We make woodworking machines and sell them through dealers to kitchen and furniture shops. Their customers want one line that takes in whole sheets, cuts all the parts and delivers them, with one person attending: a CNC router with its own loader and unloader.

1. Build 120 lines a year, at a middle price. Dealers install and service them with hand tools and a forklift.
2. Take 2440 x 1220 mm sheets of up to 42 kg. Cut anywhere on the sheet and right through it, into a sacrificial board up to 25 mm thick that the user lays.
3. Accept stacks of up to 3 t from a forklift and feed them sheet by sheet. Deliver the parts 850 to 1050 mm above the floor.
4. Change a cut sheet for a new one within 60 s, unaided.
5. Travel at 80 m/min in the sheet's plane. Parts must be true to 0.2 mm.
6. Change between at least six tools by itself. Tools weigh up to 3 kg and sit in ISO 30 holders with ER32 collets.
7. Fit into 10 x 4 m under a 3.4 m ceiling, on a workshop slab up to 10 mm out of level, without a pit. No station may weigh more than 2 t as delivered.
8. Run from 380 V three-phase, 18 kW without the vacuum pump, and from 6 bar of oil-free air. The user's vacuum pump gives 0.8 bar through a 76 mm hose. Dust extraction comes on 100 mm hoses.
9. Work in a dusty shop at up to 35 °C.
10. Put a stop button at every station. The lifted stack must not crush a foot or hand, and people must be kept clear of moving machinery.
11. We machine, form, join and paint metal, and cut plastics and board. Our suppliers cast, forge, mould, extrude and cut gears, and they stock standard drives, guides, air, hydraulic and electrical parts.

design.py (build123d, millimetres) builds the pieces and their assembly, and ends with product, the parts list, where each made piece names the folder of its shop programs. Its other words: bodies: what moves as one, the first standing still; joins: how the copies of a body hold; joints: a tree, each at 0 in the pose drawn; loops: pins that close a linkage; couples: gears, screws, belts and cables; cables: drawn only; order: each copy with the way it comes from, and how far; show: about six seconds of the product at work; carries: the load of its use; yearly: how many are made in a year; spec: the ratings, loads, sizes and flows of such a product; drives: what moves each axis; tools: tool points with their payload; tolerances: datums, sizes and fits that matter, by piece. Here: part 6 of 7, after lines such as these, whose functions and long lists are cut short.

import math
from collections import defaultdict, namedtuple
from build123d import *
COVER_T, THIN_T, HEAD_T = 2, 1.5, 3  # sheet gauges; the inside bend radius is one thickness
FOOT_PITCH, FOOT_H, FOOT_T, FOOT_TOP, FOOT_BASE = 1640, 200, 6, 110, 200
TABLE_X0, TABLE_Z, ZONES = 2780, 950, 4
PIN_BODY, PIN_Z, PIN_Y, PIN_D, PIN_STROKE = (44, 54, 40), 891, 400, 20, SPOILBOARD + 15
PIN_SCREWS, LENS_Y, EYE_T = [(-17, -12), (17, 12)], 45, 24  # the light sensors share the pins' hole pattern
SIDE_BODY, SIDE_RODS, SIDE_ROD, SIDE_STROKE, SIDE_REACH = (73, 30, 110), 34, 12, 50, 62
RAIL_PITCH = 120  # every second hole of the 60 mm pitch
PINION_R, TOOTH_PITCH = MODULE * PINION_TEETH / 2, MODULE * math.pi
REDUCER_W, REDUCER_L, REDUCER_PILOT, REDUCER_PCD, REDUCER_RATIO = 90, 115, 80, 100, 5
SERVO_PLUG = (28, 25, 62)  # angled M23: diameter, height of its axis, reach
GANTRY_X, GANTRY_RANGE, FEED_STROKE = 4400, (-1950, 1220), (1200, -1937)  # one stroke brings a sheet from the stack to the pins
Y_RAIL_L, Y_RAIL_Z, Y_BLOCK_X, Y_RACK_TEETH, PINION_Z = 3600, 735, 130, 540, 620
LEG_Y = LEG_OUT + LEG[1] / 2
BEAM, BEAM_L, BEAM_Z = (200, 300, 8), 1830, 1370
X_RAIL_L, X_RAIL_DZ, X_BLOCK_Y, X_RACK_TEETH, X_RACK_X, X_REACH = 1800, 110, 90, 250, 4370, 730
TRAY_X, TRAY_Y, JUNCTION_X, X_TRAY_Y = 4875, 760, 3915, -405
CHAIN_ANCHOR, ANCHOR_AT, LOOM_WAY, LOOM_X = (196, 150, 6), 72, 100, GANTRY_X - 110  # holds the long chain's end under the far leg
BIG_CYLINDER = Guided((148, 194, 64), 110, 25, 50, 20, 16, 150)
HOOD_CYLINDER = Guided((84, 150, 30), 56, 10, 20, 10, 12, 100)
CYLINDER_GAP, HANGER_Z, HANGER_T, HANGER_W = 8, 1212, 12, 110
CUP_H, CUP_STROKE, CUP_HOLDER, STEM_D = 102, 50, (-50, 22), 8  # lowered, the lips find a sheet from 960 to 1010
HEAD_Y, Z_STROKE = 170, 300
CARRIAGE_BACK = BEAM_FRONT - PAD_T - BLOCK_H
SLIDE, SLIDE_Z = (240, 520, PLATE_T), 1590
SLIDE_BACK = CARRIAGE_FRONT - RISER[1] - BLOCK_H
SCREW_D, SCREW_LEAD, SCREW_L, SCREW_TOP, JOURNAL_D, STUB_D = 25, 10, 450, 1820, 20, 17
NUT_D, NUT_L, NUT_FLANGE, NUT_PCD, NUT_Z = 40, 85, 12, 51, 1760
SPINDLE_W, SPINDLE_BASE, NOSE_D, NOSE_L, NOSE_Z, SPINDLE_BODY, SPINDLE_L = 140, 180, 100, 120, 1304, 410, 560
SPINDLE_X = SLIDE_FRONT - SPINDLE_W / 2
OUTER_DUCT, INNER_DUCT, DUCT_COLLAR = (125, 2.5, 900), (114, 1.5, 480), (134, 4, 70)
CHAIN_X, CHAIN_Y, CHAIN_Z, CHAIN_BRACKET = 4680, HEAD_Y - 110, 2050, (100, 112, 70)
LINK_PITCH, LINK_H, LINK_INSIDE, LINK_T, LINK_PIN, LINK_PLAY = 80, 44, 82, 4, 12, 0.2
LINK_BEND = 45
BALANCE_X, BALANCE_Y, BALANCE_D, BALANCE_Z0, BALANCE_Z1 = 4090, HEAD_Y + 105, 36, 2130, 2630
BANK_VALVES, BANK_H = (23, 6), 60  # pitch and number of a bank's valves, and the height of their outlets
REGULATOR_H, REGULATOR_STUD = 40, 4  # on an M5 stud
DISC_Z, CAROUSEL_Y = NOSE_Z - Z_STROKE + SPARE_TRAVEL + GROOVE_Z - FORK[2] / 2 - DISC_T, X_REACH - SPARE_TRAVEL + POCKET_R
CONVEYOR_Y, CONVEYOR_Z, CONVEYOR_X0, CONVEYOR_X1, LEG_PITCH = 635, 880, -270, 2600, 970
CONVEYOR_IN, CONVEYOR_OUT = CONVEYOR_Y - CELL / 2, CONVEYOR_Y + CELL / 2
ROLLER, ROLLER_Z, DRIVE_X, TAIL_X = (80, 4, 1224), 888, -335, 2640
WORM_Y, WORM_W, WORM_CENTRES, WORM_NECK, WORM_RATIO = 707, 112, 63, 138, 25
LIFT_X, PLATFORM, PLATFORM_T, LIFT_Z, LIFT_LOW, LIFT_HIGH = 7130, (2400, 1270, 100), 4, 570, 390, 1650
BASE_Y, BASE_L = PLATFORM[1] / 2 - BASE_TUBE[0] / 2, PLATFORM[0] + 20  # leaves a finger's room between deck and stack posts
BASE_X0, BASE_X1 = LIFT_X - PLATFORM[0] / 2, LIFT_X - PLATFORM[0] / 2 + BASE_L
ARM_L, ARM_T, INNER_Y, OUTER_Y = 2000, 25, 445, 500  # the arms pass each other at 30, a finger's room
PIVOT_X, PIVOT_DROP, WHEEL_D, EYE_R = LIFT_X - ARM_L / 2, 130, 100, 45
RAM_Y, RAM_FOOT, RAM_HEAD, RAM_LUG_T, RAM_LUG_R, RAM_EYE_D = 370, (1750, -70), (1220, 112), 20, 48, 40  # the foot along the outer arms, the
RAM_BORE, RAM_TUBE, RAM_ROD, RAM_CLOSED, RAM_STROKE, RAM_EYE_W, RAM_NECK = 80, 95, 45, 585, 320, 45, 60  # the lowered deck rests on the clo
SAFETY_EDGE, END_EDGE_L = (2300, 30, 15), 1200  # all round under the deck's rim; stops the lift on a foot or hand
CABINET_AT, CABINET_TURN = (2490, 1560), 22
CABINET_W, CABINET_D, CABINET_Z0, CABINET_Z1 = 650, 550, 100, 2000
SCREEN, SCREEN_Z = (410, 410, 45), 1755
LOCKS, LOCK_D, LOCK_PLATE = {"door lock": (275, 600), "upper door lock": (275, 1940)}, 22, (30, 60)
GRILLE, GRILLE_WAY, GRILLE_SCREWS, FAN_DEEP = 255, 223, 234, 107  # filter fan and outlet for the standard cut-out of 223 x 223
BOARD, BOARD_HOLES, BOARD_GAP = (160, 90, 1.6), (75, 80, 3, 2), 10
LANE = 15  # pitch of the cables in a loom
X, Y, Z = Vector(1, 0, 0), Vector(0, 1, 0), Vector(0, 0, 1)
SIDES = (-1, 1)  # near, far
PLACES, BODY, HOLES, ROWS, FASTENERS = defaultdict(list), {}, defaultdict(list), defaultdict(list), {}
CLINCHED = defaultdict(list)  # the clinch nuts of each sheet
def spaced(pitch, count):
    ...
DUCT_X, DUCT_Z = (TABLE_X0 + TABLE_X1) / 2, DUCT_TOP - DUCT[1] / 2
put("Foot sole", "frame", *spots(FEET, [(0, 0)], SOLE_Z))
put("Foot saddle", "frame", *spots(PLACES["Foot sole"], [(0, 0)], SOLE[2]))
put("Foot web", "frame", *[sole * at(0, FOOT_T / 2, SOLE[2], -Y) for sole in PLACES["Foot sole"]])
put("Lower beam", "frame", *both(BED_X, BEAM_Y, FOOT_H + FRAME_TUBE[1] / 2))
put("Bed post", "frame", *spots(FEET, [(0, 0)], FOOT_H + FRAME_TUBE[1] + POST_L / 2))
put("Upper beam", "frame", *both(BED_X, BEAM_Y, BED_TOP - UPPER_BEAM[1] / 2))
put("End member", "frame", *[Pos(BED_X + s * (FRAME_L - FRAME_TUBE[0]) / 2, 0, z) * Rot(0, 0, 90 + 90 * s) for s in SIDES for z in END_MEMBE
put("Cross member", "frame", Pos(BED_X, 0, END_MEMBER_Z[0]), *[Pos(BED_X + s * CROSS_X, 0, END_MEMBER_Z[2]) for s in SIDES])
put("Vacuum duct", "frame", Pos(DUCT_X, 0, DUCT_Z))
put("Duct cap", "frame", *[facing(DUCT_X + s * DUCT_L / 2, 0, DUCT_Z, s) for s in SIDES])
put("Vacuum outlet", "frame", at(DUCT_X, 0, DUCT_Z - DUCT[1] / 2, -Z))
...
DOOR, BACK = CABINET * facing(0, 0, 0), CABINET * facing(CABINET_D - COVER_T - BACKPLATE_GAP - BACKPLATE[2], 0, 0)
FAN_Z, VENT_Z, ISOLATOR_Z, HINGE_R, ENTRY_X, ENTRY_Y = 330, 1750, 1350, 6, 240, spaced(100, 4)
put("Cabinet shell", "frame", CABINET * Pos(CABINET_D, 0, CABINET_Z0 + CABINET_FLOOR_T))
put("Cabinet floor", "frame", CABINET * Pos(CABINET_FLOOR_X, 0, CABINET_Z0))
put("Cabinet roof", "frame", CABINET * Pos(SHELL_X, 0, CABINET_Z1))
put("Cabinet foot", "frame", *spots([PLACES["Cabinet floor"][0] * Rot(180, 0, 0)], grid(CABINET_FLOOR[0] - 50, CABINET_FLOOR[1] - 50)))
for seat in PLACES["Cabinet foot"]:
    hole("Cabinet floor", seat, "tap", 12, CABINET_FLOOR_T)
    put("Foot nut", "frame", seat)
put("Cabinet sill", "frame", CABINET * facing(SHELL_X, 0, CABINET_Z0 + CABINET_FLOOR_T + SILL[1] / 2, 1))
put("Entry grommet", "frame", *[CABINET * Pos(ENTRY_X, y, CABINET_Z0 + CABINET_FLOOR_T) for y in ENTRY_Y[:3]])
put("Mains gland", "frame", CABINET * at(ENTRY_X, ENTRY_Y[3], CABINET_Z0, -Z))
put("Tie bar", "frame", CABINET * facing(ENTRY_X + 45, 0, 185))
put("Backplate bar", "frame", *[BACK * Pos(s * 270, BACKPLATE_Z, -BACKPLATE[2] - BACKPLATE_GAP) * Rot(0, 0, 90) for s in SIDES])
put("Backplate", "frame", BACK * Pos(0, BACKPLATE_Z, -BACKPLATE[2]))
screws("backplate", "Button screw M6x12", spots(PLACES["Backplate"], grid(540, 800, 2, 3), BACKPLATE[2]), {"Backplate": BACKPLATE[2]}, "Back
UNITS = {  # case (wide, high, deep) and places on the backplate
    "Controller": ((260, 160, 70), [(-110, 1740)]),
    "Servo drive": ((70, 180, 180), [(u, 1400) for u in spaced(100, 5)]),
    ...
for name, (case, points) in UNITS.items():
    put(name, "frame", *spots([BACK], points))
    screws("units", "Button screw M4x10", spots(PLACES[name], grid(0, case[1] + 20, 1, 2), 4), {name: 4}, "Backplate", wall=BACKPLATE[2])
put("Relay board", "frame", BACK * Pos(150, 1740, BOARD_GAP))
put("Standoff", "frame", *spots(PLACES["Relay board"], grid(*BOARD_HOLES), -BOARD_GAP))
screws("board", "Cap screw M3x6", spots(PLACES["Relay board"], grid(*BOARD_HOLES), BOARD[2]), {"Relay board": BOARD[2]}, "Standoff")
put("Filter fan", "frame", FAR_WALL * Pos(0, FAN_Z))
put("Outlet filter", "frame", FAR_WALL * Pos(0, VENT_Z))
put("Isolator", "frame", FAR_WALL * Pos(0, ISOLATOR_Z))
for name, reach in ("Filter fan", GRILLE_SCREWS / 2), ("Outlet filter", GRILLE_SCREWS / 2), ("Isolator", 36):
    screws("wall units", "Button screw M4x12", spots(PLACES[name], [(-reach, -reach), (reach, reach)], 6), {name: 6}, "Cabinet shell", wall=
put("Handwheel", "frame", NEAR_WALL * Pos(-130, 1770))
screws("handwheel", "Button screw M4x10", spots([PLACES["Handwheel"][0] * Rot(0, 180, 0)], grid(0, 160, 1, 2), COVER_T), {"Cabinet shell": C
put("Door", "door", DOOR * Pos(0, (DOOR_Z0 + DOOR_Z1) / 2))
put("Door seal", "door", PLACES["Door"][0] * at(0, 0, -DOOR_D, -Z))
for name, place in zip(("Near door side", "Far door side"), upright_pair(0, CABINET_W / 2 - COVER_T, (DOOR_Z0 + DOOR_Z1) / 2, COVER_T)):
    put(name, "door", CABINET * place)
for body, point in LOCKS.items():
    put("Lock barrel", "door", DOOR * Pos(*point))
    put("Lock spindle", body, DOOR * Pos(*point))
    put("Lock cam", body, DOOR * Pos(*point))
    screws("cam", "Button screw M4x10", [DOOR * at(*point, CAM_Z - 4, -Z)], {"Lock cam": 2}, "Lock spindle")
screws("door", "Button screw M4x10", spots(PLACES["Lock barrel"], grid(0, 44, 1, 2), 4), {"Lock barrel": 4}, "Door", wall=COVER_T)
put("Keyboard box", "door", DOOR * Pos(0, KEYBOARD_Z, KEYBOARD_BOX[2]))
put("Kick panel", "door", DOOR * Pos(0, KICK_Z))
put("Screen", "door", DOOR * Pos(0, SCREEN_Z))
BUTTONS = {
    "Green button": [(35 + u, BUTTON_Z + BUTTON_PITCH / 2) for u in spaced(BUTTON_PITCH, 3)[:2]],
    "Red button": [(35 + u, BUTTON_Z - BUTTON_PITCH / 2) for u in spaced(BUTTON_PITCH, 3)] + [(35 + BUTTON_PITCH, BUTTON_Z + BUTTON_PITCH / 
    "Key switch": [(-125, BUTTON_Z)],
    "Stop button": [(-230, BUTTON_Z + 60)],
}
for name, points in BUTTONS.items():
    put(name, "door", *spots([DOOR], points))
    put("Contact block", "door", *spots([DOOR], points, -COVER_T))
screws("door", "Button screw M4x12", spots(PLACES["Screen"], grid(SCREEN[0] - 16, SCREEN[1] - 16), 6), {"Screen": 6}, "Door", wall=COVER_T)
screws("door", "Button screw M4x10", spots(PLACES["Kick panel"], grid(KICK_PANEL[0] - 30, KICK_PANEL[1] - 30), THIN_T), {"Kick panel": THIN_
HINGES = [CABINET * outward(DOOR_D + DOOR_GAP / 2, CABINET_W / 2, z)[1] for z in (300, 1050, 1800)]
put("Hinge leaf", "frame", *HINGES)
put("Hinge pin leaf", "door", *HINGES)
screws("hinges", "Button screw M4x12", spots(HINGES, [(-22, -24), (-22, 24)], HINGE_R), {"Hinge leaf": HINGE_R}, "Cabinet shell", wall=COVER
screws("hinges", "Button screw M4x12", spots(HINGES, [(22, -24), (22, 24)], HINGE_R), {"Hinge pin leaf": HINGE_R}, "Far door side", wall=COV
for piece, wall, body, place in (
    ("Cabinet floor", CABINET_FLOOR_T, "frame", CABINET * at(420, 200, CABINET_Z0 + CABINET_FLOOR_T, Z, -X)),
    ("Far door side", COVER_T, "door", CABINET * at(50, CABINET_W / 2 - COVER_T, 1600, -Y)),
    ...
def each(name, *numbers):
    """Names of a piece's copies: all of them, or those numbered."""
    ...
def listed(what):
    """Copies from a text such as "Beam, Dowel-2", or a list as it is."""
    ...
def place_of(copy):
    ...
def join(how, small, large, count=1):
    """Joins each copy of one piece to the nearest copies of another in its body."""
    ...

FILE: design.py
WELDS = [  # MIG fillets, TIG on sheet: piece, what it is welded to, and to how many copies
    ("Foot saddle", "Foot sole", 1), ("Foot web", "Foot sole", 1), ("Foot web", "Foot saddle", 1), ("Foot saddle", "Lower beam", 1), ("Bed post", "Lower beam", 1), ("Bed post", "Upper beam", 1),
    ("End member-1, End member-4, Cross member-1", "Lower beam", 2), (each("End member", 2, 3, 5, 6) + each("Cross member", 2, 3), "Upper beam", 2),
    ("Vacuum duct", each("Cross member", 2, 3), 2), ("Duct cap, Vacuum outlet", "Vacuum duct", 1), ("Table runner, Y rail pad, Y rack pad, Home dog", "Upper beam", 1),
    ("Front bearer, Bearer, Rear bearer, Plenum", "Table runner", 2), ("Bridge pad", "Front bearer", 1), ("Tray arm", "Lower beam", 1),
    ("Leg plate, Leg cap, Leg gusset", "Near leg, Far leg", 1), ("Leg gusset", "Leg cap", 1), ("Beam foot, Beam diaphragm, Near beam end, Far beam end, X rail pad, X rack pad, X tray arm, Home dog", "Beam", 1),
    ("Pole foot, Hose ring", "Hose pole", 1), ("Pusher hanger, Pusher cap-1, Pusher branch", "Pusher tube", 1), ("Pusher cap-2, Pusher spigot", "Pusher branch", 1),
    ("Loader hanger, Loader cap", "Loader bar", 1), ("Carousel arm", "Carousel foot", 1), ("Stop block, Chain anchor", "Leg plate", 1), ("Motor box floor", "Motor box", 1),
    ("Inner duct", "Hood", 1), ("Cheek, Far cheek", "Hump", 1), ("Tower side", "Tower back", 1), ("Tower side, Cap, Baffle, Outer duct, Duct collar", "Cap floor", 1), ("Dust outlet", "Cap", 1),
    ("Roller plug, Bearing cup", "Roller tube", 1), ("Drive journal, Idle journal", "Roller plug", 1), ("Hopper side", "Hopper face", 2),
    ("Lift foot, Base cap, Base track", "Base side", 1), ("Track tube", "Base track", 1), ("Base end, Pivot beam", "Base side", 2), ("Stack post", "Base cap", 1),
    ("Base lug, Pack shelf", "Pivot beam", 1), ("Anchor tab", "Lift foot", 1),
    ("Inner arm, Ram lug", "Torque tube", 1), ("Centre boss", "Inner arm", 1), ("Outer arm, Ram bearer", "Arm tie", 1),
    ("Platform beam, Platform joist", "Platform deck", 1), ("Platform joist", "Platform beam", 2), ("Platform track, Platform lug", "Platform beam", 1),
    ("Cabinet sill", "Cabinet floor", 1), ("Cabinet floor, Cabinet roof, Backplate bar, Tie bar", "Cabinet shell", 1), ("Keyboard box, Near door side, Far door side", "Door", 1),
]
JOINS = [pair for weld in WELDS for pair in join("weld", *weld)] + [
    *join("press", "Dowel", "Leg cap"), *join("press", "Floating inner ring", "Ball screw"), *join("press", "Tail outer ring", "Bearing cup"),
    *join("press", "Pivot bush", "Inner arm, Platform lug, Scissor wheel"), *join("press", "Pivot pin, Long pivot pin", "Outer arm, Inner arm, Base lug"),
    *join("press", "Centre bush", "Outer arm"), *join("press", "Centre pin", "Centre boss, Inner arm", 2), *join("rests", "Prop pin", "Base side"), *join("rests", ROWS["jacks"], "Floor pad"),
    *join("clamp", "Reducer input", "Servo rotor"), *join("clamp", "Coupling", "Ball screw, Brake servo rotor", 2), *join("clamp", "Tool holder", "Spindle shaft, Cutter", 2),
    *join("snap", "Beam grommet", "Beam"), *join("snap", "Entry grommet", "Cabinet floor"), *[join("snap", copy, tube)[0] for copy, tube in zip(each("Tube grommet"), LEAD_WAYS)],
    *join("snap", "Anchor grommet", "Chain anchor"), *join("snap", "Tower grommet", "Tower back"), *join("glue", "Door seal", "Door, Near door side, Far door side", 3),
    *join("snap", "Circlip", "Ram pin"), *join("snap", "Pivot clip", "Pivot pin, Long pivot pin"), *join("press", "Port sleeve", "Table tile"),
    *[[nut, sheet, "press"] for sheet in CLINCHED for nut in CLINCHED[sheet]],
]


def slide(name, on, point, axis, limits, moves=None):
    return {"name": name, "type": "slide", "on": on, "moves": moves or name, "at": tuple(point), "axis": tuple(axis), "range": list(limits)}


def hinge(name, on, point, axis, limits=None):
    point = place_of(point).position if isinstance(point, str) else point
    return {"name": name, "type": "hinge", "on": on, "moves": name, "at": tuple(point), "axis": tuple(axis), **({"range": list(limits)} if limits else {})}


def bends(slopes):
    return [b - a for a, b in zip((0, *slopes), slopes)]


def chain_hinges(chain, two_way=0):
    """A link bends one way from straight; so many of the last bend both ways."""
    lows = [0] * (len(chain.links) - two_way) + [-LINK_BEND] * two_way
    return [hinge(f"{chain.name} {k + 1}", f"{chain.name} {k}" if k else chain.fixed, link.position, link.z_axis.direction, (low - bend, LINK_BEND - bend)) | {"limp": True}
            for k, (link, low, bend) in enumerate(zip(chain.links, lows, bends(chain.slopes)))]


LIFT_RANGE, RAM_OUT = (LIFT_LOW - LIFT_Z, LIFT_HIGH - LIFT_Z), (RAM_HIGH - RAM_LOW).length - RAM_CLOSED
RACK_DRIVES = [("near", "gantry", -Y, "Y rack-1"), ("far", "gantry", -Y, "Y rack-2"), ("cross", "carriage", Z, "X rack-1")]
JOINTS = [
    slide("gantry", "frame", (GANTRY_X, 0, Y_RAIL_Z), X, GANTRY_RANGE),
    slide("carriage", "gantry", (CARRIAGE_BACK, HEAD_Y, BEAM_Z), Y, CARRIAGE_RANGE),
    # Only the last 34 mm wait for the carriage and the hood, at the tool change; over the table the controller ends the stroke at its top
    slide("slide", "carriage", (SLIDE_BACK, HEAD_Y, SLIDE_Z), Z, (-Z_STROKE, 0)) | {"after": {"carriage": X_REACH - 60 - HEAD_Y, "hood": HOOD_CYLINDER.stroke}},
    hinge("spindle", "slide", "Spindle shaft-1", Z),
    hinge("ball screw", "carriage", "Ball screw-1", Z),
    slide("hood", "slide", HOOD_LIFT.position, Z, (0, HOOD_CYLINDER.stroke)),
    hinge("carousel", "gantry", "Carousel shaft-1", Z),
    *[slide(name, "gantry", (CYLINDER_X, 0, HANGER_Z), Z, (-BIG_CYLINDER.stroke, 0)) for name in ("pusher", "loader")],
    *[slide(f"pin {k + 1}", "frame", place.position, Z, (0, PIN_STROKE)) for k, place in enumerate(PIN_PLACES)],
    *[slide(f"finger {k + 1}", "frame", place.position, Y, (0, SIDE_STROKE)) for k, place in enumerate(PLACES["Side rods"])],
    *[slide(f"cup {k + 1}", "loader", place.position, Z, (0, CUP_STROKE)) | {"holds_by": "load"} for k, place in enumerate(PLACES["Suction cup"])],
    *[hinge(f"{side} {part}", carrier, f"Reducer case-{k + 1}", axis) for k, (side, carrier, axis, _) in enumerate(RACK_DRIVES) for part in ("pinion", "rotor")],
    hinge("drive roller", "frame", (DRIVE_X, 0, ROLLER_Z), -Y),
    hinge("tail roller", "frame", (TAIL_X, 0, ROLLER_Z), -Y),
    hinge("belt rotor", "frame", "Worm-1", Z),
    slide("lift", "frame", (LIFT_X, 0, LIFT_Z), Z, LIFT_RANGE, "platform"),
    hinge("inner arms", "frame", INNER.position, -Y),
    hinge("outer arms", "platform", OUTER.position, -Y),
    hinge("ram barrels", "outer arms", RAM_LOW, -Y),
    slide("ram rods", "ram barrels", RAM_HIGH, RAM_WAY, (-RAM_OUT, RAM_STROKE - RAM_OUT)),
    *[hinge(name, "outer arms" if "low" in name else "inner arms", place.position, -Y) for name, place in WHEELS.items()],
    hinge("door", "frame", (HINGES[0] * Pos(0, 0, HINGE_R + 3)).position, -Z, (0, 180)) | {"after": dict.fromkeys(LOCKS, 90)},
    *[hinge(name, "door", spindle, DOOR.z_axis.direction, (0, 90)) for name, spindle in zip(LOCKS, each("Lock spindle"))],
    *chain_hinges(CHAINS["carriage"]),
    *chain_hinges(CHAINS["gantry"], 3),
]
COUPLES = [
    *[{"follows": f"{side} pinion", "drive": carrier, "ratio": math.degrees(1 / PINION_R), "between": [f"Pinion-{k + 1}", bar], "unit": True} for k, (side, carrier, _, bar) in enumerate(RACK_DRIVES)],
    *[{"follows": f"{side} rotor", "drive": f"{side} pinion", "ratio": REDUCER_RATIO, "between": [f"Reducer input-{k + 1}", f"Reducer output-{k + 1}"], "unit": True} for k, (side, *_) in enumerate(RACK_DRIVES)],
    {"follows": "ball screw", "drive": "slide", "ratio": -360 / SCREW_LEAD, "between": ["Ball screw-1", "Ball nut-1"], "unit": True},
    {"follows": "belt rotor", "drive": "drive roller", "ratio": WORM_RATIO, "between": ["Worm-1", "Worm wheel-1"], "unit": True},
    {"follows": "tail roller", "drive": "drive roller", "between": ["Roller tube-2", "Roller tube-1"], "belt": "Belt-1"},
]
DRIVES = [
    {"joint": "gantry", "by": ["Servo case-1", "Servo rotor-1"], "rated": 1600, "peak": 4200, "speed": 1333},
    {"joint": "carriage", "by": ["Servo case-3", "Servo rotor-3"], "rated": 800, "peak": 2100, "speed": 1333},
    {"joint": "slide", "by": ["Brake servo case-1", "Brake servo rotor-1"], "rated": 3000, "peak": 8000, "speed": 333, "brake": True},
    {"joint": "spindle", "by": ["Spindle housing-1", "Spindle shaft-1"], "rated": 6, "peak": 7.2, "speed": 144000},
    {"joint": "hood", "by": ["Hood cylinder-1", "Hood rod-1"], "rated": 140, "peak": 140, "speed": 200},
    {"joint": "carousel", "by": ["Carousel motor-1", "Carousel shaft-1"], "rated": 55, "peak": 90, "speed": 360},
    {"joint": "pusher", "by": ["Guided cylinder-1", "Guided rod-1"], "rated": 1980, "peak": 1980, "speed": 150},
    {"joint": "loader", "by": ["Guided cylinder-3", "Guided rod-3"], "rated": 1980, "peak": 1980, "speed": 150},
    *[{"joint": f"pin {k}", "by": [f"Pin cylinder-{k}", f"Locating pin-{k}"], "rated": 250, "peak": 250, "speed": 100} for k in (1, 2, 3, 4)],
    *[{"joint": f"finger {k}", "by": [f"Side cylinder-{k}", f"Side rods-{k}"], "rated": 380, "peak": 380, "speed": 100} for k in (1, 2)],
    {"joint": "drive roller", "by": ["Belt motor-1", "Belt motor rotor-1"], "rated": 100, "peak": 200, "speed": 336},
    {"joint": "lift", "by": ["Ram barrel-1", "Ram rod-1"], "rated": 35000, "peak": 35000, "speed": 50, "brake": True},  # two rams of 90 kN at their worst lever about the centre pins, 204 in 1000; the brake is a holding valve
]


def fit(what, way=None, travel=0, **more):
    return [{"put": listed(what) if what[0] != "@" else [what], **({"from": tuple(way), "travel": travel} if way is not None else {}), **more}]


def one_by_one(what, way, travel):
    return [step for copy in listed(what) for step in fit([copy], way, travel)]


def endwise(what, travel, sign=1):
    """Each copy comes in along its own z; copies that come the same way share a step."""
    ways = defaultdict(list)
    for copy in listed(what):
        ways[tuple(round(sign * v, 6) + 0.0 for v in place_of(copy).z_axis.direction)].append(copy)
    return [step for way, names in ways.items() for step in fit(names, way, travel)]


def sideways(what, travel, middle=0):
    """Each copy comes in from its own side of the line."""
    return [step for copy in listed(what) for step in fit([copy], Y * math.copysign(1, place_of(copy).position.Y - middle), travel)]


def tighten(*rows):
    return [step for row in rows for step in endwise(ROWS[row], max(int(copy.rsplit("x", 1)[1].split("-")[0]) for copy in ROWS[row]) + 15)]


def nuts(*rows):
    """Hammer nuts drop into their slot and turn a quarter."""
    return [{"put": [copy], "from": tuple(p.z_axis.direction), "travel": 12, "turn": {"at": tuple(p.position), "axis": tuple(p.z_axis.direction), "angle": 90}} for row in rows for copy in ROWS[row + " nuts"] for p in [place_of(copy)]]


def swing_in(row, lift, aside):
    """Bolts with little headroom come in from the side, and take a spanner."""
    return [step for copy in ROWS[row] for step in fit([copy], path=[(0, 0, lift), tuple(aside(place_of(copy).position))])]


def lay_rails(rail, *blocks):
    """The rails go on with their blocks, which are slid between two holes while the screws go in."""
    aside = {}
    for copy in each("Rail block", *blocks):
        along = (place_of(copy).inverse() * place_of(ROWS[rail + "s"][0])).position.X
        aside[copy] = tuple(place_of(copy).x_axis.direction * (along % RAIL_PITCH - RAIL_PITCH / 2))
    return endwise(each(rail) + list(aside), 80) + [step | {"aside": aside} for step in tighten(rail + "s")]


def group(name, steps, way=None, travel=0, **more):
    return [{"group": name, "steps": steps}] + fit("@" + name, way, travel, **more)


def clinched(what, way=None, travel=0, out=None):
    """Each sheet comes with its clinch nuts pressed in; out leads from the inside of a folded one."""
    steps = []
    for sheet in listed(what):
        pressing = [step for nut in CLINCHED[sheet] for step in fit([nut], path=[tuple(place_of(nut).z_axis.direction * 30), tuple(out)])] if out else endwise(CLINCHED[sheet], 150)
        steps += group("clinched " + sheet.lower(), fit([sheet]) + pressing, way, travel)
    return steps


def earth(k, piece):
    return endwise(f"Earth tag-{k}", 20) + endwise(f"Toothed washer-{k}", 20) + tighten(piece + " earth")


def pivot_pins(*numbers):
    """The pins that carry these clips."""
    return [pin for clip, pin, _ in JOINS if clip in each("Pivot clip", *numbers)]


def pinned(*numbers):
    return endwise(pivot_pins(*numbers), 70, -1) + endwise(each("Pivot clip", *numbers), 12)


def switch_steps(*numbers):
    return endwise(each("Home switch", *numbers), 60) + endwise(each("Switch nut", *numbers), 45)


def drive_steps(side, k):
    """A drive is built up on its plate, and goes on from outside."""
    unit = (fit(f"Drive plate-{k}") + endwise(f"Reducer case-{k}, Reducer output-{k}, Reducer input-{k}", 80) + tighten(f"{side} reducer") + endwise(f"Pinion-{k}", 50, -1) + tighten(f"{side} pinion")
            + endwise(f"Servo case-{k}, Servo rotor-{k}", 70) + tighten(f"{side} servo") + endwise(f"Servo plug-{k}", 20))
    return (group(f"{side} drive", unit, PLACES["Drive plate"][k - 1].z_axis.direction, 160) + endwise(ROWS[f"{side} washers"], 20) + tighten(f"{side} drive")
            + endwise(f"Take-up block-{k}", 30) + tighten(f"{side} block", f"{side} mesh") + endwise(f"Tension nut-{k}", 20))


def leg_steps(side, k, more=()):
    welded = fit(f"Leg plate-{k}") + endwise(each("Stop block", 2 * k - 1, 2 * k), 20) + fit(f"{side.title()} leg", Z, 200) + fit(f"Leg cap-{k}", Z, 30) + fit(each("Leg gusset", 2 * k - 1, 2 * k), X, 130)
    return group(f"{side} leg", welded + drive_steps(side, k) + switch_steps(k) + list(more), SIDES[k - 1] * Y, 150)


def chain_copies(chain, *ends):
    return each("Chain end", *ends) + [copy for copy in BODY if BODY[copy].startswith(chain.name)]


def wheel_steps(*numbers):
    return [step for k in numbers for step in group(f"wheel {k}", fit(f"Scissor wheel-{k}") + endwise(f"Pivot bush-{k + 4}", 40), Z, 150) + pinned(k + 4)]


BED_STEPS = (
    fit("Lower beam-1") + fit("End member-1, End member-4, Cross member-1", Z, 150) + fit("Lower beam-2", Y, 100) + fit("Bed post", Z, 50) + fit("Upper beam", Z, 50)
    + fit("End member-2, End member-5", Z, 400) + fit("End member-3, End member-6", Z, 150)
    + [step for k in range(1, 7) for step in group(f"foot {k}", fit(f"Foot sole-{k}") + fit(f"Foot web-{k}", Z, 30) + fit(f"Foot saddle-{k}", Z, 200), Y * (1 if k > 3 else -1), 250)]
    + group("duct", fit("Vacuum duct") + endwise("Duct cap, Vacuum outlet", 30) + fit("Cross member-2, Cross member-3", Z, 30), Z, 400) + fit("Table runner", Z, 50) + fit("Front bearer, Bearer, Rear bearer, Plenum", Z, 150)
    + sideways("Y rail pad, Y rack pad", 40) + endwise(each("Bridge pad") + each("Home dog", 1, 2, 3, 4), 40) + fit("Tray arm", Y, 150)
    + sideways("Jack nut", 200) + swing_in("jacks", 55, lambda p: Y * math.copysign(200, p.Y)) + fit("Floor pad", -Z, 20) + earth(3, "Cross member")
    + fit("Valve bank-3", path=[(166, 30, 0), (0, 0, 400)]) + tighten("bed valves")
    + [step for k in range(1, ZONES + 1) for step in group(f"valve {k}", fit(f"Vacuum valve-{k}") + endwise(each("Valve gasket", 2 * k - 1, 2 * k), 20, -1), X, 130)]
    + tighten("valves") + endwise("End skirt", 60) + endwise("End panel", 20) + tighten("bed ends") + sideways("Side skirt", 60) + tighten("side skirts")
    + [step for k, post in enumerate(listed("Front corner post, Rear corner post")) for step in group(f"post {k + 1}", fit(post) + endwise(f"Buffer-{k + 1}", 20), SIDES[k % 2] * Y, 60)]
    + tighten("corner posts") + fit("Front deck, Rear deck", Z, 150) + tighten("decks")
    + lay_rails("Y rail", 1, 2, 3, 4) + endwise("Y rack", 60) + tighten("Y racks") + sideways("Rail guard", 80) + tighten("guards")
    + [step for copy in each("Tube grommet") for step in fit([copy], path=[tuple(place_of(copy).z_axis.direction * 30), (0, 0, 80)])]
    + endwise("Pin cylinder, Locating pin, Tool setter", 50) + tighten("pins") + fit("Bridge strip", Z, 100) + tighten("bridge") + fit("Infeed deck", Z, 100) + tighten("infeed")
    + fit("Side cylinder, Side rods", path=[(0, 130, 0), (0, 0, 100)]) + tighten("side cylinders") + endwise("Side finger", 60) + tighten("fingers")
    + fit("Sensor bracket", Z, 50) + tighten("sensor bracket") + endwise("Stack sensor", 30) + tighten("stack sensors")
    + fit("Stop bracket", Z, 50) + tighten("stop bracket") + endwise("Stop station-3, Stop station head-3", 30) + tighten("bed stop")
    + one_by_one("Table tile", Z, 50) + tighten("tiles") + fit("Port sleeve", Z, 50) + clinched("Y chain tray", Y, 200) + tighten("Y tray") + fit("Junction box", Z, 80) + tighten("junction box") + earth(6, "Y chain tray")
)
GANTRY_STEPS = (
    leg_steps("near", 1) + leg_steps("far", 2, fit("Chain anchor", -Z, 30) + endwise("Anchor grommet", 20, -1)) + tighten("legs")
    + fit(chain_copies(CHAINS["gantry"], 3, 4), path=[(100, 0, 0), (0, 0, 50), (0, 300, 0)]) + tighten("long chain ends")
    + group("beam", fit("Beam") + sideways("Beam diaphragm", 280) + sideways("Near beam end, Far beam end", 30) + fit("Beam foot", -Z, 30) + fit("X tray arm", X, 30)
            + endwise("X rail pad, X rack pad, Home dog-5, Home dog-6", 80) + endwise("Beam grommet", 50), Z, 50)
    + one_by_one(ROWS["beam"], -Z, 45) + one_by_one("Dowel", -Z, 45) + endwise("Buffer-5, Buffer-6", 20) + lay_rails("X rail", 5, 6, 7, 8) + endwise("X rack", 30) + tighten("X rack")
    + [step for k in (1, 2) for step in group(f"motor box {k}", fit(f"Motor box-{k}") + fit(f"Motor box floor-{k}", -Z, 30), SIDES[k - 1] * Y, 320)]
    + tighten("motor boxes") + fit("Motor box end-1, Motor box end-4", X, 130) + fit("Motor box end-2, Motor box end-3", -X, 130) + tighten("box ends")
    + group("pusher", fit("Pusher tube") + fit("Pusher branch", X, 150) + endwise("Pusher cap, Pusher spigot, Pusher hanger", 30) + one_by_one("Pusher lip, Lip strip", -X, 30) + tighten("lip")
            + fit("Sweep brush", -Z, 50) + tighten("sweep brush") + fit("Guided cylinder-1, Guided rod-1", Z, 30) + fit("Guided cylinder-2, Guided rod-2", Z, 30) + tighten("pusher"), X, 200)
    + group("loader", fit("Loader bar") + endwise("Loader cap", 30) + fit("Loader hanger", -Z, 30) + endwise("Cup holder, Suction cup, Ejector", 70)
            + fit("Guided cylinder-3, Guided rod-3", Z, 30) + fit("Guided cylinder-4, Guided rod-4", Z, 30) + tighten("loader"), X, 200)
    + tighten("cylinders") + endwise("Valve bank-1, Air unit", 80) + tighten("air")
    + group("carousel drive", fit("Carousel arm") + fit("Carousel foot", X, 30) + fit("Carousel motor, Carousel shaft", -Z, 70) + tighten("carousel motor") + switch_steps(5), -X, 100) + tighten("carousel foot")
    + fit("Carousel hub", Z, 50) + tighten("hub") + fit("Carousel disc", Z, 20) + tighten("disc") + fit("Tool fork", Z, 20) + tighten("forks")
)
HEAD_STEPS = (
    fit("Carriage plate", -X, 50) + tighten("carriage") + group("shelf", fit("Shelf") + drive_steps("cross", 3) + fit("Oil pump, Valve bank-2", Z, 30) + tighten("oil pump", "head valves") + endwise("Seal regulator", 20), Z, 450) + tighten("shelf")
    + switch_steps(3, 4) + endwise("Z riser", 30) + lay_rails("Z rail", 9, 10, 11, 12)
    + group("ball screw", fit("Ball screw, Ball nut") + fit("Nut housing", -Z, 450) + tighten("ball nut") + fit("Floating support, Floating inner ring", -Z, 40)
            + fit("Fixed support, Fixed inner rings", Z, 100) + fit("Lock nut", Z, 50) + fit("Coupling", Z, 40), -X, 100)
    + tighten("supports") + fit("Motor plate", Z, 30) + tighten("motor plate") + fit("Brake servo case, Brake servo rotor", Z, 70) + tighten("Z servo") + endwise("Servo plug-4", 20)
    + fit("Slide plate", -X, 60) + tighten("slide") + fit("Spindle housing, Spindle head, Spindle shaft", -X, 60) + tighten("spindle") + fit("Balance arm", -X, 110) + tighten("balance arm")
    + group("hood", fit("Hood") + fit("Inner duct", Z, 30) + fit("Hood cylinder, Hood rod", Z, 30) + tighten("hood") + fit("Brush", -Z, 50) + tighten("brush"), -Z, 200) + tighten("hood cylinder")
    + group("tool", fit("Tool holder") + fit("Cutter", -Z, 50), -Z, 170)
    + group("head cover", fit("Hump") + clinched("Cheek", -Y, 30) + clinched("Far cheek", Y, 30), Z, 600) + tighten("cheeks") + endwise("Hatch", 20) + tighten("hatch")
    + group("tower", fit("Cap floor") + fit("Tower side, Outer duct", -Z, 30) + clinched("Tower back", X, 30) + endwise("Tower grommet", 20) + one_by_one("Baffle", Z, 120)
            + clinched("Cap", Z, 120) + fit("Dust outlet", Z, 30) + fit("Duct collar", -Z, OUTER_DUCT[2] + 20), Z, 720)
    + tighten("tower") + fit("Balance cylinder, Balance rod", Z, 650) + tighten("balance")
    + clinched("Chain bracket", X, 80) + clinched("X chain tray", X, 200) + tighten("chain brackets", "X tray") + fit(chain_copies(CHAINS["carriage"], 1, 2), path=[(0, 0, 50), (450, 0, 0)]) + tighten("chain ends")
    + group("pole", fit("Hose pole") + fit("Pole foot", -Y, 30) + fit("Hose ring-1, Hose ring-2", Y, 30) + fit("Hose ring-3, Hose ring-4", Z, 30), Y, 50) + tighten("pole")
)
CONVEYOR_STEPS = (
    fit("Cross tie-1") + sideways("Wide leg", 30) + fit("Front tie", X, 30) + fit("Middle leg", X, 30) + tighten("front tie") + fit("Rear tie", X, 30) + fit("Rear leg", X, 30) + tighten("rear tie")
    + fit("Cross tie-2, Cross tie-3", Z, 650) + tighten("cross ties") + endwise("Glide", 30) + fit("Conveyor rail", Z, 30) + tighten("rails") + fit("Deck bar", Z, 60) + tighten("deck bars")
    + nuts("brackets", "deck pans", "guides", "head plates", "take-up", "take-up blocks", "belt stop")
    + sideways("Corner bracket", 50) + [step for copy in ROWS["brackets"] for p in [place_of(copy)] for step in fit([copy], path=[tuple(p.z_axis.direction * 45), (0, math.copysign(60, p.position.Y), 0)])]
    + fit("Deck pan", Z, 60) + [step for k, s in enumerate(SIDES) for step in fit(ROWS["deck pans"][k::2], path=[(0, -60 * s, 0), (0, 0, -200)])] + endwise("Stop station-1, Stop station head-1", 30) + tighten("belt stop")
    + sideways("Near head plate", 30) + group("drive roller", fit("Roller tube-1") + endwise("Roller plug", 50) + endwise("Drive journal, Idle journal", 50), Y, 200)
    + sideways("Far head plate", 80) + tighten("head plates") + endwise("Bearing housing, Bearing insert", 170) + tighten("bearing units", "inserts")
    + group("tail roller", fit("Roller tube-2") + endwise("Bearing cup", 50) + fit("Tail axle", Y, 1320) + endwise("Tail outer ring, Tail inner ring", 70) + endwise("Axle sleeve", 50)
            + sideways("Take-up plate", 30) + tighten("tail axle"), X, 150)
    + tighten("take-up") + endwise(each("Take-up block", 4, 5), 30) + tighten("take-up blocks", "tension") + endwise(each("Tension nut", 4, 5), 20)
    + fit("Belt", in_place="wound")  # laid round the rollers and closed with its lacing pin
    + fit("Belt guide", Z, 30) + endwise("Photocell, Reflector", 30) + tighten("guides", "photocells") + earth(5, "Far head plate")
    + group("hopper", fit("Hopper face-1") + clinched("Hopper side", X, 30) + fit("Hopper face-2", X, 30), -X, 150) + tighten("hopper") + fit("Key", Z, 20) + endwise("Torque post", 50)
    + group("gearmotor", fit("Worm case, Worm cover, Worm wheel, Worm") + fit("Belt motor, Belt motor cowl, Belt motor rotor", -Z, 60) + swing_in("belt motor", 22, lambda p: (p - BELT_MOTOR.position - 10 * Z) * 3)
            + endwise("Torque arm", 20, -1) + tighten("torque arm"), -Y, 130)
    + tighten("worm box")
)
LIFT_STEPS = (
    fit("Base side-1") + fit("Base end, Pivot beam", Y, 30) + fit("Base side-2", Y, 30) + fit("Lift foot", -Z, 30) + fit("Base track", Z, 220) + fit("Track tube", -Z, 30) + fit("Base cap", X, 30) + fit("Stack post", X, 30)
    + fit("Base lug, Pack shelf", Z, 200) + sideways("Anchor tab", 30) + endwise("Prop pin", 120, -1) + earth(4, "Pivot beam")
    + group("scissors", group("outer arms", fit("Arm tie") + fit("Ram bearer", -OUTER.y_axis.direction, 150) + sideways("Outer arm", 30) + endwise("Centre bush", 40) + wheel_steps(1, 2))
            + group("inner arms", fit("Torque tube") + fit("Ram lug", INNER.y_axis.direction, 150) + sideways("Inner arm, Centre boss", 30) + endwise(each("Pivot bush", 1, 2), 40) + wheel_steps(3, 4), Z, 500)
            + endwise("Centre pin", 95, -1) + tighten("centre pins"), Z, 250)
    + pinned(1, 2) + fit("Ram barrel, Ram rod", Z, 500) + endwise("Ram pin", 100, -1) + tighten("keepers") + endwise("Circlip", 15) + fit("Power pack", Z, 200) + tighten("power pack")
    + group("platform", fit("Platform deck") + fit("Platform beam", -Z, 120) + fit("Platform joist", -Z, 120) + fit("Platform track, Platform lug", -Z, 60) + endwise("Pivot bush-3, Pivot bush-4", 40)
            + fit("Safety edge, End safety edge", -Z, 40) + tighten("safety edges"), Z, 300)
    + [step for pin, s in zip(pivot_pins(3, 4), SIDES) for step in fit(pin, path=[(0, -100 * s, 0), (0, 0, -100)])] + endwise("Pivot clip-3, Pivot clip-4", 12)
    + endwise("Stop station-2, Stop station head-2", 30) + tighten("lift stop")
)
OUT = DOOR.z_axis.direction
CABINET_STEPS = (
    fit("Cabinet floor") + earth(1, "Cabinet floor") + clinched("Cabinet shell", Z, 30, OUT * 300) + fit("Backplate bar", OUT, 450) + fit("Tie bar", Z, 1800)
    + fit("Cabinet roof", Z, 30) + fit("Cabinet sill", OUT, 100) + endwise("Foot nut", 20) + endwise("Cabinet foot, Mains gland", 30) + endwise("Entry grommet", 30, -1) + fit("Backplate", OUT, 450) + tighten("backplate")
    + fit(", ".join(UNITS), OUT, 450) + tighten("units") + endwise("Standoff", 20) + endwise("Relay board", 30) + tighten("board")
    + endwise("Filter fan, Outlet filter, Isolator, Handwheel", 120) + tighten("wall units", "handwheel")
    + group("door", clinched("Door") + clinched("Far door side", CABINET.y_axis.direction, 30) + earth(2, "Far door side")
            + endwise("Near door side, Keyboard box, Door seal", 30) + endwise("Kick panel, Screen, Lock barrel, Lock spindle, " + ", ".join(BUTTONS), 160)
            + tighten("door") + endwise("Contact block", 140, -1) + endwise("Lock cam", 20, -1) + tighten("cam"), path=[tuple(DOOR.x_axis.direction * -20), tuple(OUT * 50)])
    + endwise("Hinge leaf, Hinge pin leaf", 30) + tighten("hinges")
)

BEND, TUBING, EARTH = 50, "blue plastic", "green plastic"


def on(copy, x=0, y=0, z=0):
    """A point given in a copy's own coordinates."""
    return (place_of(copy) * Pos(x, y, z)).position


def lane(corners, offset):
    """The corners of one cable in a loom: it starts at an offset from the loom's middle, and stays beside it."""
    corners, offset = [Vector(c) for c in corners], Vector(offset)
    ways = [(b - a).normalized() for a, b in zip(corners, corners[1:])]
    found = []
    for corner, before, after in zip(corners, ways[:1] + ways, ways + ways[-1:]):
        offset -= before * offset.dot(before + after) / before.dot(before + after)
        found.append(corner + offset)
    return found


def run(body, *corners):
    """Straight runs between corners, with a bend at each."""
    corners, found = [Vector(c) for c in corners], []
    for k, (a, b) in enumerate(zip(corners, corners[1:])):
        way, ends = (b - a).normalized(), (k > 0, k < len(corners) - 2)
        back = min(BEND, ((b - a).length - 1) / max(sum(ends), 1))
        found += [[body, tuple(a + way * back * ends[0]), tuple(way)], [body, tuple(b - way * back * ends[1]), tuple(way)]]
    return found


def cable(d, *runs, finish="black rubber"):
    return {"d": d, "finish": finish, "through": [station for stations in runs for station in stations]}


def terminal(copy, along=0, out=None):
    """A point on a cabinet unit's terminal strip, or that far in front of the backplate."""
    if copy == "Relay board-1":
        return on(copy, along, 12 - BOARD[1] / 2, out - BOARD_GAP if out else BOARD[2])
    _, high, deep = UNITS[copy.rsplit("-", 1)[0]][0]
    return on(copy, along, 13 - high / 2, out or deep + 12)


def jumper(d, out, start, end):
    return cable(d, run("frame", terminal(*start), terminal(*start, out), terminal(*end, out), terminal(*end)))


def tag(k, back=0):
    """The mouth of an earth tag, or a point behind it."""
    return on(f"Earth tag-{k}", 18 + back, 0, 2.8)


def field(start, entry, u, v, *loom):
    """The corners from a terminal down through a hole in the cabinet's floor, and along a loom."""
    down = [(CABINET * Pos(*p)).position for p in ((ENTRY_X, ENTRY_Y[entry], 300), (ENTRY_X, ENTRY_Y[entry], 2 * LANE), (ENTRY_X + 50 + 60 * entry, -500, 2 * LANE))]
    return [terminal(*start), terminal(*start, CABINET_D - ENTRY_X + LANE * u), *lane(down + [(down[2].X, *loom[0])] + list(loom[1:]), Vector(u, v).rotate(Axis.Z, CABINET_TURN) * LANE)]


def in_chain(chain, u, v):
    """The stations of one cable through a drag chain, from its fixed to its moving end."""
    return [[f"{chain.name} {k + 1}", tuple((link * Pos(LINK_PITCH / 2, LANE * v, -LANE * u)).position), tuple(link.x_axis.direction)] for k, link in enumerate(chain.links)]


def servo_lead(k, out=0):
    """The mouth of a servo's plug, or a point before it."""
    return on(f"Servo plug-{k}", SERVO_PLUG[2] + out, 0, SERVO_PLUG[1])


EXIT = BEAM_EXIT.position
TO_JUNCTION = [(TRAY_Y, 2 * LANE), (3450, TRAY_Y, 2 * LANE), (3650, TRAY_Y, FOOT_H + HEAD_T + 2 * LANE + 1), on("Junction box-1", -120, 0, 2 * LANE + 1)]
ARM_LEAD_Y, HOSE_Y = (INNER_Y + ARM_T + OUTER_Y) / 2, RAM_Y - 80
TO_BED = [(300, 2 * LANE), (3700, 300, 2 * LANE)]
TO_BELT = [(CONVEYOR_OUT + 90, 2 * LANE), (2 * LEG_PITCH + 45, CONVEYOR_OUT + 90, 2 * LANE), (2 * LEG_PITCH + 45, CONVEYOR_OUT + 25, 810), (80, CONVEYOR_OUT + 25, 810)]
INTO_BOX = [on("Chain end-3", 40), (LOOM_X, TRAY_Y, HIGH_PIN_Z), (LOOM_X, TRAY_Y, 650)]
UP_THE_LEG = INTO_BOX + [(4360, LEG_Y, 770), (GANTRY_X, LEG_Y, 1000), (GANTRY_X, LEG_Y, BEAM_Z), (GANTRY_X, 400, BEAM_Z)]
OUT_OF_BEAM = UP_THE_LEG + [(GANTRY_X, 200, EXIT.Z), (GANTRY_X, EXIT.Y, EXIT.Z), EXIT + 80 * X]
TO_X_CHAIN = OUT_OF_BEAM[:-1] + [(CHAIN_X - BEND, EXIT.Y, EXIT.Z)]
ACROSS_BEAM = UP_THE_LEG + [(GANTRY_X, -LEG_Y, BEAM_Z), (GANTRY_X, -LEG_Y, servo_lead(1).Z)]
INTO_TOWER = [on("Chain end-1", 40), (CHAIN_X, WINDOW_Y, CHAIN_Z), (4560, WINDOW_Y, CHAIN_Z)]
Z_LOOP = [(4150, 70, 2280), (SPINDLE_X - 40, 70, 2280), on("Spindle head-1", -40, -35, 260), on("Spindle head-1", -40, -35, SPINDLE_L - SPINDLE_BODY + 20)]


def to_gantry(u, v, loom, *tail):
    """From the junction box through the long chain."""
    start = lane([on("Junction box-1", 120, 0, LINK_H / 2), on("Chain end-4", 40)], (0, LANE * u, -LANE * v))
    return run("frame", *start) + in_chain(CHAINS["gantry"], u, -v) + run("gantry", *lane(loom, (0, LANE * u, LANE * v)), *tail)


def to_head(u, v, *tail):
    return in_chain(CHAINS["carriage"], u, v) + run("carriage", *lane(INTO_TOWER, (LANE * u, 0, -LANE * v)), *tail)


def down_to(end, u, v):
    return [lane(INTO_TOWER, (LANE * u, 0, -LANE * v))[-1] - 150 * Z, end + 100 * Z, end]


def to_spindle(u):
    return run("slide", *lane(Z_LOOP, (0, LANE * u, 0)))


def along_arm(body, frame, start, end):
    return run(body, *[(frame * Pos(u, 0, -ARM_LEAD_Y)).position for u in (start, end)])


def port(bank, k, z=BANK_H, second=False):
    """An outlet of one valve of a bank, or a point before it."""
    return on(f"Valve bank-{bank}", spaced(*BANK_VALVES)[k], -20 * second, z)


def plug(bank, k, z=BANK_H):
    return on(f"Valve bank-{bank}", spaced(*BANK_VALVES)[k], 40, z)


def to_door(d, start, x, end, **look):
    hinge_side = [(CABINET * Pos(x, CABINET_W / 2 - 60, z)).position for z in (1200, 1300, 1550, 1650)]
    return cable(d, run("frame", terminal(*start), terminal(*start, 360), *hinge_side[:2]), run("door", *[p + OUT * 70 for p in hinge_side[2:]], end - OUT * 50, end), **look)


# Supply rails
#   380 V three-phase, 40 A: the shop's mains, 5 x 10 mm2 -> isolator -> 50 A breaker -> line filter -> contactors 1 and 4 in series -> inverter.
#     16 A branch breakers feed the five servo drives (1), contactors 2 and 3 for the belt motor, 1.9 A, and the power pack, 6.5 A (2), and the power supply (3).
#   Earth: the mains' core -> earth terminal -> tags on cabinet, door, bed, lift and conveyor; the long tray, gantry and head by the earth cores of the motors' cables.
#   24 V DC, 20 A, half of it drawn: the power supply -> controller, screen, safety relay, relay board, fan, three valve banks, sensors and the Z brake.
#   Air, 6 bar, free of oil: the shop's line -> air unit on the beam -> valve banks 1 (beam) and 2 (head); bank 3 (bed) has its own tube. A regulator on bank 2 gives the spindle's air seal 2.2 bar.
# Drives, each with one shielded cable (4 x 1.5 mm2 with encoder and brake pairs, 11 A peak) by way of the junction box
#   servo drives 1 to 5: near and far gantry servo, carriage servo, Z servo with its brake (relay K1), carousel gearmotor
#   inverter: spindle, 4 x 4 mm2 with thermistor, fan and drawbar sensor pairs, 20 A
# Inputs and outputs
#   bank 1: pusher, loader, ejector, their reed switches, pressure switch.  bank 2: hood up and down, tool release, air seal, oil pump, X and Z home switches,
#     and the balance cylinder, whose valve at rest feeds the rod end and vents the top.
#   bank 3: front pins, side pins, side fingers, four vacuum valves, tool setter, both stack sensors.
#   controller: both gantry home switches, the carousel's, handwheel, buttons. The lift rises only with the spindle at rest, while the upper stack sensor is clear, or with the key turned for service and the gantry away.
#   relay board: K1 Z brake, K2 and K3 contactors 2 and 3, K4 the lift's lowering valve.
# Stop circuit: the button on the door, all three stations and the lift's four safety edges lie in series on the safety relay. Its instant contacts have the controller brake all axes,
#   and cut the relay board's supply, so that the Z brake and the lowering valve close. Its delayed ones then open safe torque off on the five drives and the inverter, and drop contactors 1 and 4.
CABLES = [
    # Cabinet
    cable(20, run("frame", *[(CABINET * Pos(x, ENTRY_Y[3], z)).position for x, z in ((CABINET_D, 11), (ENTRY_X, 11), (ENTRY_X, 900))], on("Isolator-1", z=-160), on("Isolator-1", z=-70))),
    cable(14, run("frame", on("Isolator-1", 0, -30, -50), on("Isolator-1", 0, -600, -50), terminal("Breaker-1", -15, 180), terminal("Breaker-1", -15))),
    jumper(14, 160, ("Breaker-1", 15), ("Line filter-1", -15)),
    jumper(14, 170, ("Line filter-1", 15), ("Contactor-1", -15)),
    jumper(14, 150, ("Contactor-1", 15), ("Contactor-4", -15)),
    jumper(14, 255, ("Contactor-4", 0), ("Inverter-1", 60)),
    *[jumper(12, 150 + 15 * k, source, (f"Branch breaker-{k + 1}", -12)) for k, source in enumerate([("Contactor-4", 15)] * 2 + [("Line filter-1", 0)])],
    jumper(10, 240, ("Branch breaker-1", 12), ("Servo drive-3", -20)),
    jumper(8, 140, ("Branch breaker-2", 12), ("Contactor-2", -15)),
    jumper(8, 195, ("Branch breaker-3", 12), ("Power supply-1", -20)),
    jumper(8, 150, ("Contactor-2", 15), ("Contactor-3", -15)),
    *[jumper(8, 230, (f"Servo drive-{k}", 20), (f"Servo drive-{k + 1}", -20)) for k in (1, 2, 3, 4)],
    jumper(6, 235, ("Controller-1", -100), ("Servo drive-1", -20)),
    jumper(6, 245, ("Controller-1", -80), ("Inverter-1", -60)),
    jumper(6, 250, ("Power supply-1", -10), ("Controller-1", 100)),
    jumper(6, 180, ("Power supply-1", 20), ("Safety relay-1", -12)),
    jumper(6, 130, ("Controller-1", 115), ("Relay board-1", -30)),
    jumper(6, 280, ("Safety relay-1", 3), ("Relay board-1", -52)),
    *[jumper(5, 186 + 4 * k, ("Safety relay-1", -6), (f"Contactor-{k}", 8)) for k in (1, 4)],
    *[jumper(5, 286 + 6 * k, ("Safety relay-1", -3), end) for k, end in enumerate([("Controller-1", 65), ("Servo drive-5", 12), ("Inverter-1", -40)])],
    *[jumper(5, 215, (f"Servo drive-{k + 1}", -12), (f"Servo drive-{k}", 12)) for k in (1, 2, 3, 4)],  # safe torque off, from drive to drive
    *[jumper(5, 258 + 6 * k, ("Relay board-1", 15 * k + 15), (unit, 8)) for k, unit in enumerate(("Servo drive-4", "Contactor-2", "Contactor-3"))],
    cable(5, run("frame", terminal("Power supply-1", 10), terminal("Power supply-1", 10, 215), *[on("Filter fan-1", 0, GRILLE_WAY / 2 - 2.5, -FAN_DEEP - out) for out in (60, 0)])),
    cable(6, run("frame", terminal("Controller-1", 85), terminal("Controller-1", 85, 300), on("Handwheel-1", z=-60), on("Handwheel-1"))),
    to_door(8, ("Controller-1", -60), 170, on("Screen-1", -100, -100, -SCREEN[2])),
    to_door(8, ("Controller-1", -40), 180, on("Contact block-7", z=-48)),
    to_door(6, ("Safety relay-1", 0), 190, on("Contact block-8", z=-48)),
    *[cable(4, run("door", *[on(f"Contact block-{k}", 0, y, z) for k, y, z in ((a, -12, -48), (a, -12, -75), (b, 12, -75), (b, 12, -48))])) for a, b in ((7, 1), (1, 2), (2, 6), (6, 5), (5, 4), (4, 3))],
    # Earth
    cable(6, run("frame", on("Mains gland-1"), terminal("Earth terminal-1", -10, CABINET_D - ENTRY_X - LANE), terminal("Earth terminal-1", -10)), finish=EARTH),  # the mains' own core
    cable(5, run("frame", terminal("Earth terminal-1", -45), terminal("Earth terminal-1", -45, 180), tag(1, 45), tag(1)), finish=EARTH),
    to_door(5, ("Earth terminal-1", -30), 200, tag(2), finish=EARTH),
    cable(5, run("frame", *field(("Earth terminal-1", 10), 1, -1, 1, *TO_BED), tag(3, 190), tag(3)), finish=EARTH),
    cable(5, run("frame", *field(("Earth terminal-1", 25), 1, 1, 1, *TO_BED), tag(4, 90), tag(4)), finish=EARTH),
    cable(5, run("frame", *field(("Earth terminal-1", 40), 2, 0, 1, *TO_BELT), tag(5, 50), tag(5)), finish=EARTH),
    cable(5, run("frame", on("Junction box-1", 120, 50, 25), on("Junction box-1", 160, 50, 25), tag(6, 35), tag(6)), finish=EARTH),
    # Cabinet to junction box
    *[cable(12, run("frame", *field((f"Servo drive-{k + 1}", 0), 0, k % 3 - 1, k // 3 - 1, *TO_JUNCTION))) for k in range(5)],
    cable(14, run("frame", *field(("Inverter-1", 0), 0, 1, 0, *TO_JUNCTION))),
    cable(12, run("frame", *field(("Controller-1", 0), 0, 0, 1, *TO_JUNCTION))),
    cable(10, run("frame", (3500, 1500, 6), (3500, TRAY_Y + 50, 6), (3650, TRAY_Y + 50, 260), on("Junction box-1", -120, 50, 57)), finish=TUBING),
    # Gantry
    cable(12, to_gantry(2, 0.5, INTO_BOX, servo_lead(2, 75) - 90 * X, servo_lead(2, 75), servo_lead(2))),
    cable(5, to_gantry(-2, 0.5, INTO_BOX, on("Home switch-2", z=95), on("Home switch-2", z=60))),

    cable(12, to_gantry(2, -0.5, INTO_BOX[:2], (SPINDLE_X, CAROUSEL_Y, 440), on("Carousel motor-1", z=-190))),
    cable(5, to_gantry(-0.75, -0.5, INTO_BOX[:2], on("Home switch-5", z=450), on("Home switch-5", z=60))),
    cable(12, to_gantry(-1, 0.5, ACROSS_BEAM, servo_lead(1))),
    cable(5, to_gantry(-1.25, -0.5, ACROSS_BEAM, on("Home switch-1", z=95), on("Home switch-1", z=60))),
    cable(12, to_gantry(0, -0.5, OUT_OF_BEAM, EXIT + (80, 140, 0), EXIT + (100, 140, -90), plug(1, 5, 110), plug(1, 5))),
    cable(10, to_gantry(-2, -0.5, INTO_BOX, *lane(OUT_OF_BEAM, (0, 0, -1.4 * LANE))[3:], EXIT + (80, -21, 60), on("Air unit-1", 110, 150, 80), on("Air unit-1", 110, 0, 30), on("Air unit-1", 52, 0, 30)), finish=TUBING),
    cable(10, run("gantry", *[on("Air unit-1", x, y, 30) for x, y in ((-52, 0), (-100, 0), (-100, 130), (-590, 130))], port(1, 5, 130, True), port(1, 5, 60, True)), finish=TUBING),
    *[cable(8, run("gantry", port(1, k), port(1, k, out), on(f"Guided cylinder-{n}", 0, y, out), on(f"Guided cylinder-{n}", 0, y, BIG_CYLINDER.body[2])), finish=TUBING)
      for k, n, out in ((1, 1, 115), (4, 2, 115), (0, 3, 95), (5, 4, 95)) for y in (22, 150)],
    cable(6, run("gantry", port(1, 2), port(1, 2, 100)), run("loader", on("Ejector-1", -150, 0, 140), on("Ejector-1", -100, 0, 140), on("Ejector-1", -100, 0, 20), on("Ejector-1", -35, 0, 20)), finish=TUBING),

    *[cable(6, run("loader", on("Ejector-1", z=30), on("Ejector-1", z=100), on(cup, 0, math.copysign(60, on(cup).Y), -140)), run(BODY[cup], on(cup, z=CUP_HOLDER[0] - 20), on(cup, z=CUP_HOLDER[0] - 10)), finish=TUBING) for cup in each("Suction cup")],
    # Head
    cable(12, to_gantry(1, 0.5, TO_X_CHAIN), to_head(-1, 0.5, *down_to(servo_lead(3), -1, 0.5))),
    cable(12, to_gantry(0, 0.5, TO_X_CHAIN), to_head(-1, -0.5, servo_lead(4, 100) + 130 * X, servo_lead(4, 100), servo_lead(4))),
    cable(14, to_gantry(1, -0.5, TO_X_CHAIN), to_head(0, -0.5, (4450, 70, 2080), (4320, 70, 2080), (4320, 70, 2140)), to_spindle(0)),
    cable(12, run("gantry", plug(1, 3), plug(1, 3, 300), on("Chain end-2", 190, 7.5, 120), on("Chain end-2", 190, 7.5, 15), on("Chain end-2", 40, 7.5, 15)), to_head(1, 0.5, *down_to(plug(2, 5), 1, 0.5))),
    cable(10, run("gantry", port(1, 3), port(1, 3, 320), on("Chain end-2", 170, 7.5, 140), on("Chain end-2", 170, 7.5, 30), on("Chain end-2", 40, 7.5, 30)), to_head(2, 0.5, *down_to(port(2, 5), 2, 0.5)), finish=TUBING),
    cable(8, run("carriage", port(2, 3, 60, True), port(2, 3, 500, True), (4450, BALANCE_Y, BALANCE_Z0 + 30), (BALANCE_X + BALANCE_D / 2, BALANCE_Y, BALANCE_Z0 + 30)), finish=TUBING),
    cable(14, run("carriage", port(2, 3), port(2, 3, 440), (4560, WINDOW_Y, 2092), (4690, WINDOW_Y, 2092), (4690, BALANCE_Y, 2590), (BALANCE_X + BALANCE_D / 2, BALANCE_Y, 2590))),  # the top breathes clean air
    cable(8, run("carriage", port(2, 1), port(2, 1, 450), (4450, 55, 2060), (4320, 55, 2060), (4320, 55, 2140)), to_spindle(-1), finish=TUBING),
    cable(6, run("carriage", on("Seal regulator-1", z=REGULATOR_H), port(2, 2, 465), (4450, 85, 2065), (4320, 85, 2065), (4320, 85, 2140)), to_spindle(0.8), finish=TUBING),
    *[cable(8, run("carriage", port(2, 0, 60, lifts), port(2, 0, 430, lifts), (4450, y, 2060), (4320, y, 2060), (4320, y, 2140)),
            run("slide", (4150, y, 2280), (HOOD_LIFT.position.X, y, 2280), on("Hood cylinder-1", 0, high, HOOD_LIFT.position.Y - y), on("Hood cylinder-1", 0, high, HOOD_CYLINDER.body[2])), finish=TUBING)
      for lifts, y, high in ((False, 40, 135), (True, 30, 14))],
    cable(5, run("carriage", plug(2, 4), plug(2, 4, 110), on("Home switch-3", z=150), on("Home switch-3", z=60))),
    cable(5, run("carriage", plug(2, 3), plug(2, 3, 155), (4500, HEAD_Y + 90, NUT_Z - 15), on("Home switch-4", 56, 0, 85), on("Home switch-4", z=85), on("Home switch-4", z=60))),
    cable(6, run("carriage", plug(2, 2), plug(2, 2, 160), on("Oil pump-1", -45, -11.5, 160))),
    # Bed
    cable(12, run("frame", *field(("Controller-1", 20), 1, -1, 0, *TO_BED), (3700, 300, DUCT_Z - 100), plug(3, 5, 260), plug(3, 5))),
    cable(10, run("frame", (3520, 1500, 6), (3520, 400, 6), (3520, 400, DUCT_Z - 100), port(3, 5, 200), port(3, 5)), finish=TUBING),
    *[cable(5, run("frame", plug(3, 4 - k), plug(3, 4 - k, 110 + 8 * k), plug(3, 4 - k, 110 + 8 * k) - 70 * Z, *[on(f"Vacuum valve-{k + 1}", r, r, z) for r, z in ((130, -70), (130, 50), (60, 50))])) for k in range(ZONES)],
    *[cable(6, run("frame", port(3, k // 2), port(3, k // 2, 240 + 10 * k), port(3, k // 2, 240 + 10 * k) - 100 * Z, on(copy, 0, -310, -150), on(copy, z=-150), on(copy)), finish=TUBING) for k, copy in enumerate(each("Pin cylinder"))],
    *[cable(6, run("frame", port(3, 2, 60, back), port(3, 2, 290, back), port(3, 2, 290, back) - 100 * Z, on(copy, 0, -315, z), on(copy, 0, -SIDE_BODY[1] / 2, z)), finish=TUBING)
      for copy in each("Side cylinder") for back, z in ((False, -120), (True, -155))],
    cable(6, run("frame", plug(3, 0), plug(3, 0, 230), plug(3, 0, 230) - 140 * Z, on("Tool setter-1", 0, -310, -150), on("Tool setter-1", z=-150), on("Tool setter-1"))),
    *[cable(5, run("frame", plug(3, 0), plug(3, 0, 150), plug(3, 0, 150) - 140 * Z, (4300, 350, 150), (x, 350, 150), (x, 660, 150), (x, 660, 780), on(copy, 0, -80, EYE_T / 2), on(copy, 0, -22, EYE_T / 2)))
      for copy, x in zip(each("Stack sensor"), (5885, 5891))],
    # Lift
    cable(12, run("frame", *field(("Contactor-3", 0), 1, 0, 0, *TO_BED), (5800, 135, 2 * LANE), (PIVOT_X - 30, 135, 2 * LANE), on("Power pack-1", -180, 135, 215), on("Power pack-1", -45, 135, 215))),
    cable(6, run("frame", *field(("Relay board-1", 60), 1, 0, 1, *TO_BED), (5800, 115, 2 * LANE), *[on("Power pack-1", x, y, z) for x, y, z in ((-150, 115, -54), (-150, 115, 150), (-150, 0, 150), (-75, 0, 150))])),
    cable(5, run("frame", *field(("Safety relay-1", 9), 1, 1, -1, *TO_BED), (5800, 230, 4), (PIVOT_X + 60, ARM_LEAD_Y, 4), (PIVOT_X + 60, ARM_LEAD_Y, 70)),
          along_arm("inner arms", INNER, 130, 900), along_arm("outer arms", OUTER, 900, 160),
          run("platform", *[on("End safety edge-1", -430, 0, z) for z in (-260, -SAFETY_EDGE[2])])),
    *[cable(5, run("platform", on(end, u, 0, -SAFETY_EDGE[2]), on(end, u, 0, -80), on(end, math.copysign(PLATFORM[1] / 2 - PLATFORM_T - SAFETY_EDGE[2], u), 0, -80))) for end in each("End safety edge") for u in spaced(1140, 2)],
    cable(6, run("frame", *field(("Safety relay-1", 6), 1, 1, 0, *TO_BED), (5800, 200, 4), (BASE_X1 + 31, 200, 4), (BASE_X1 + 31, BASE_Y + 50, 4), on("Stop station-2", -35, 0, 25))),
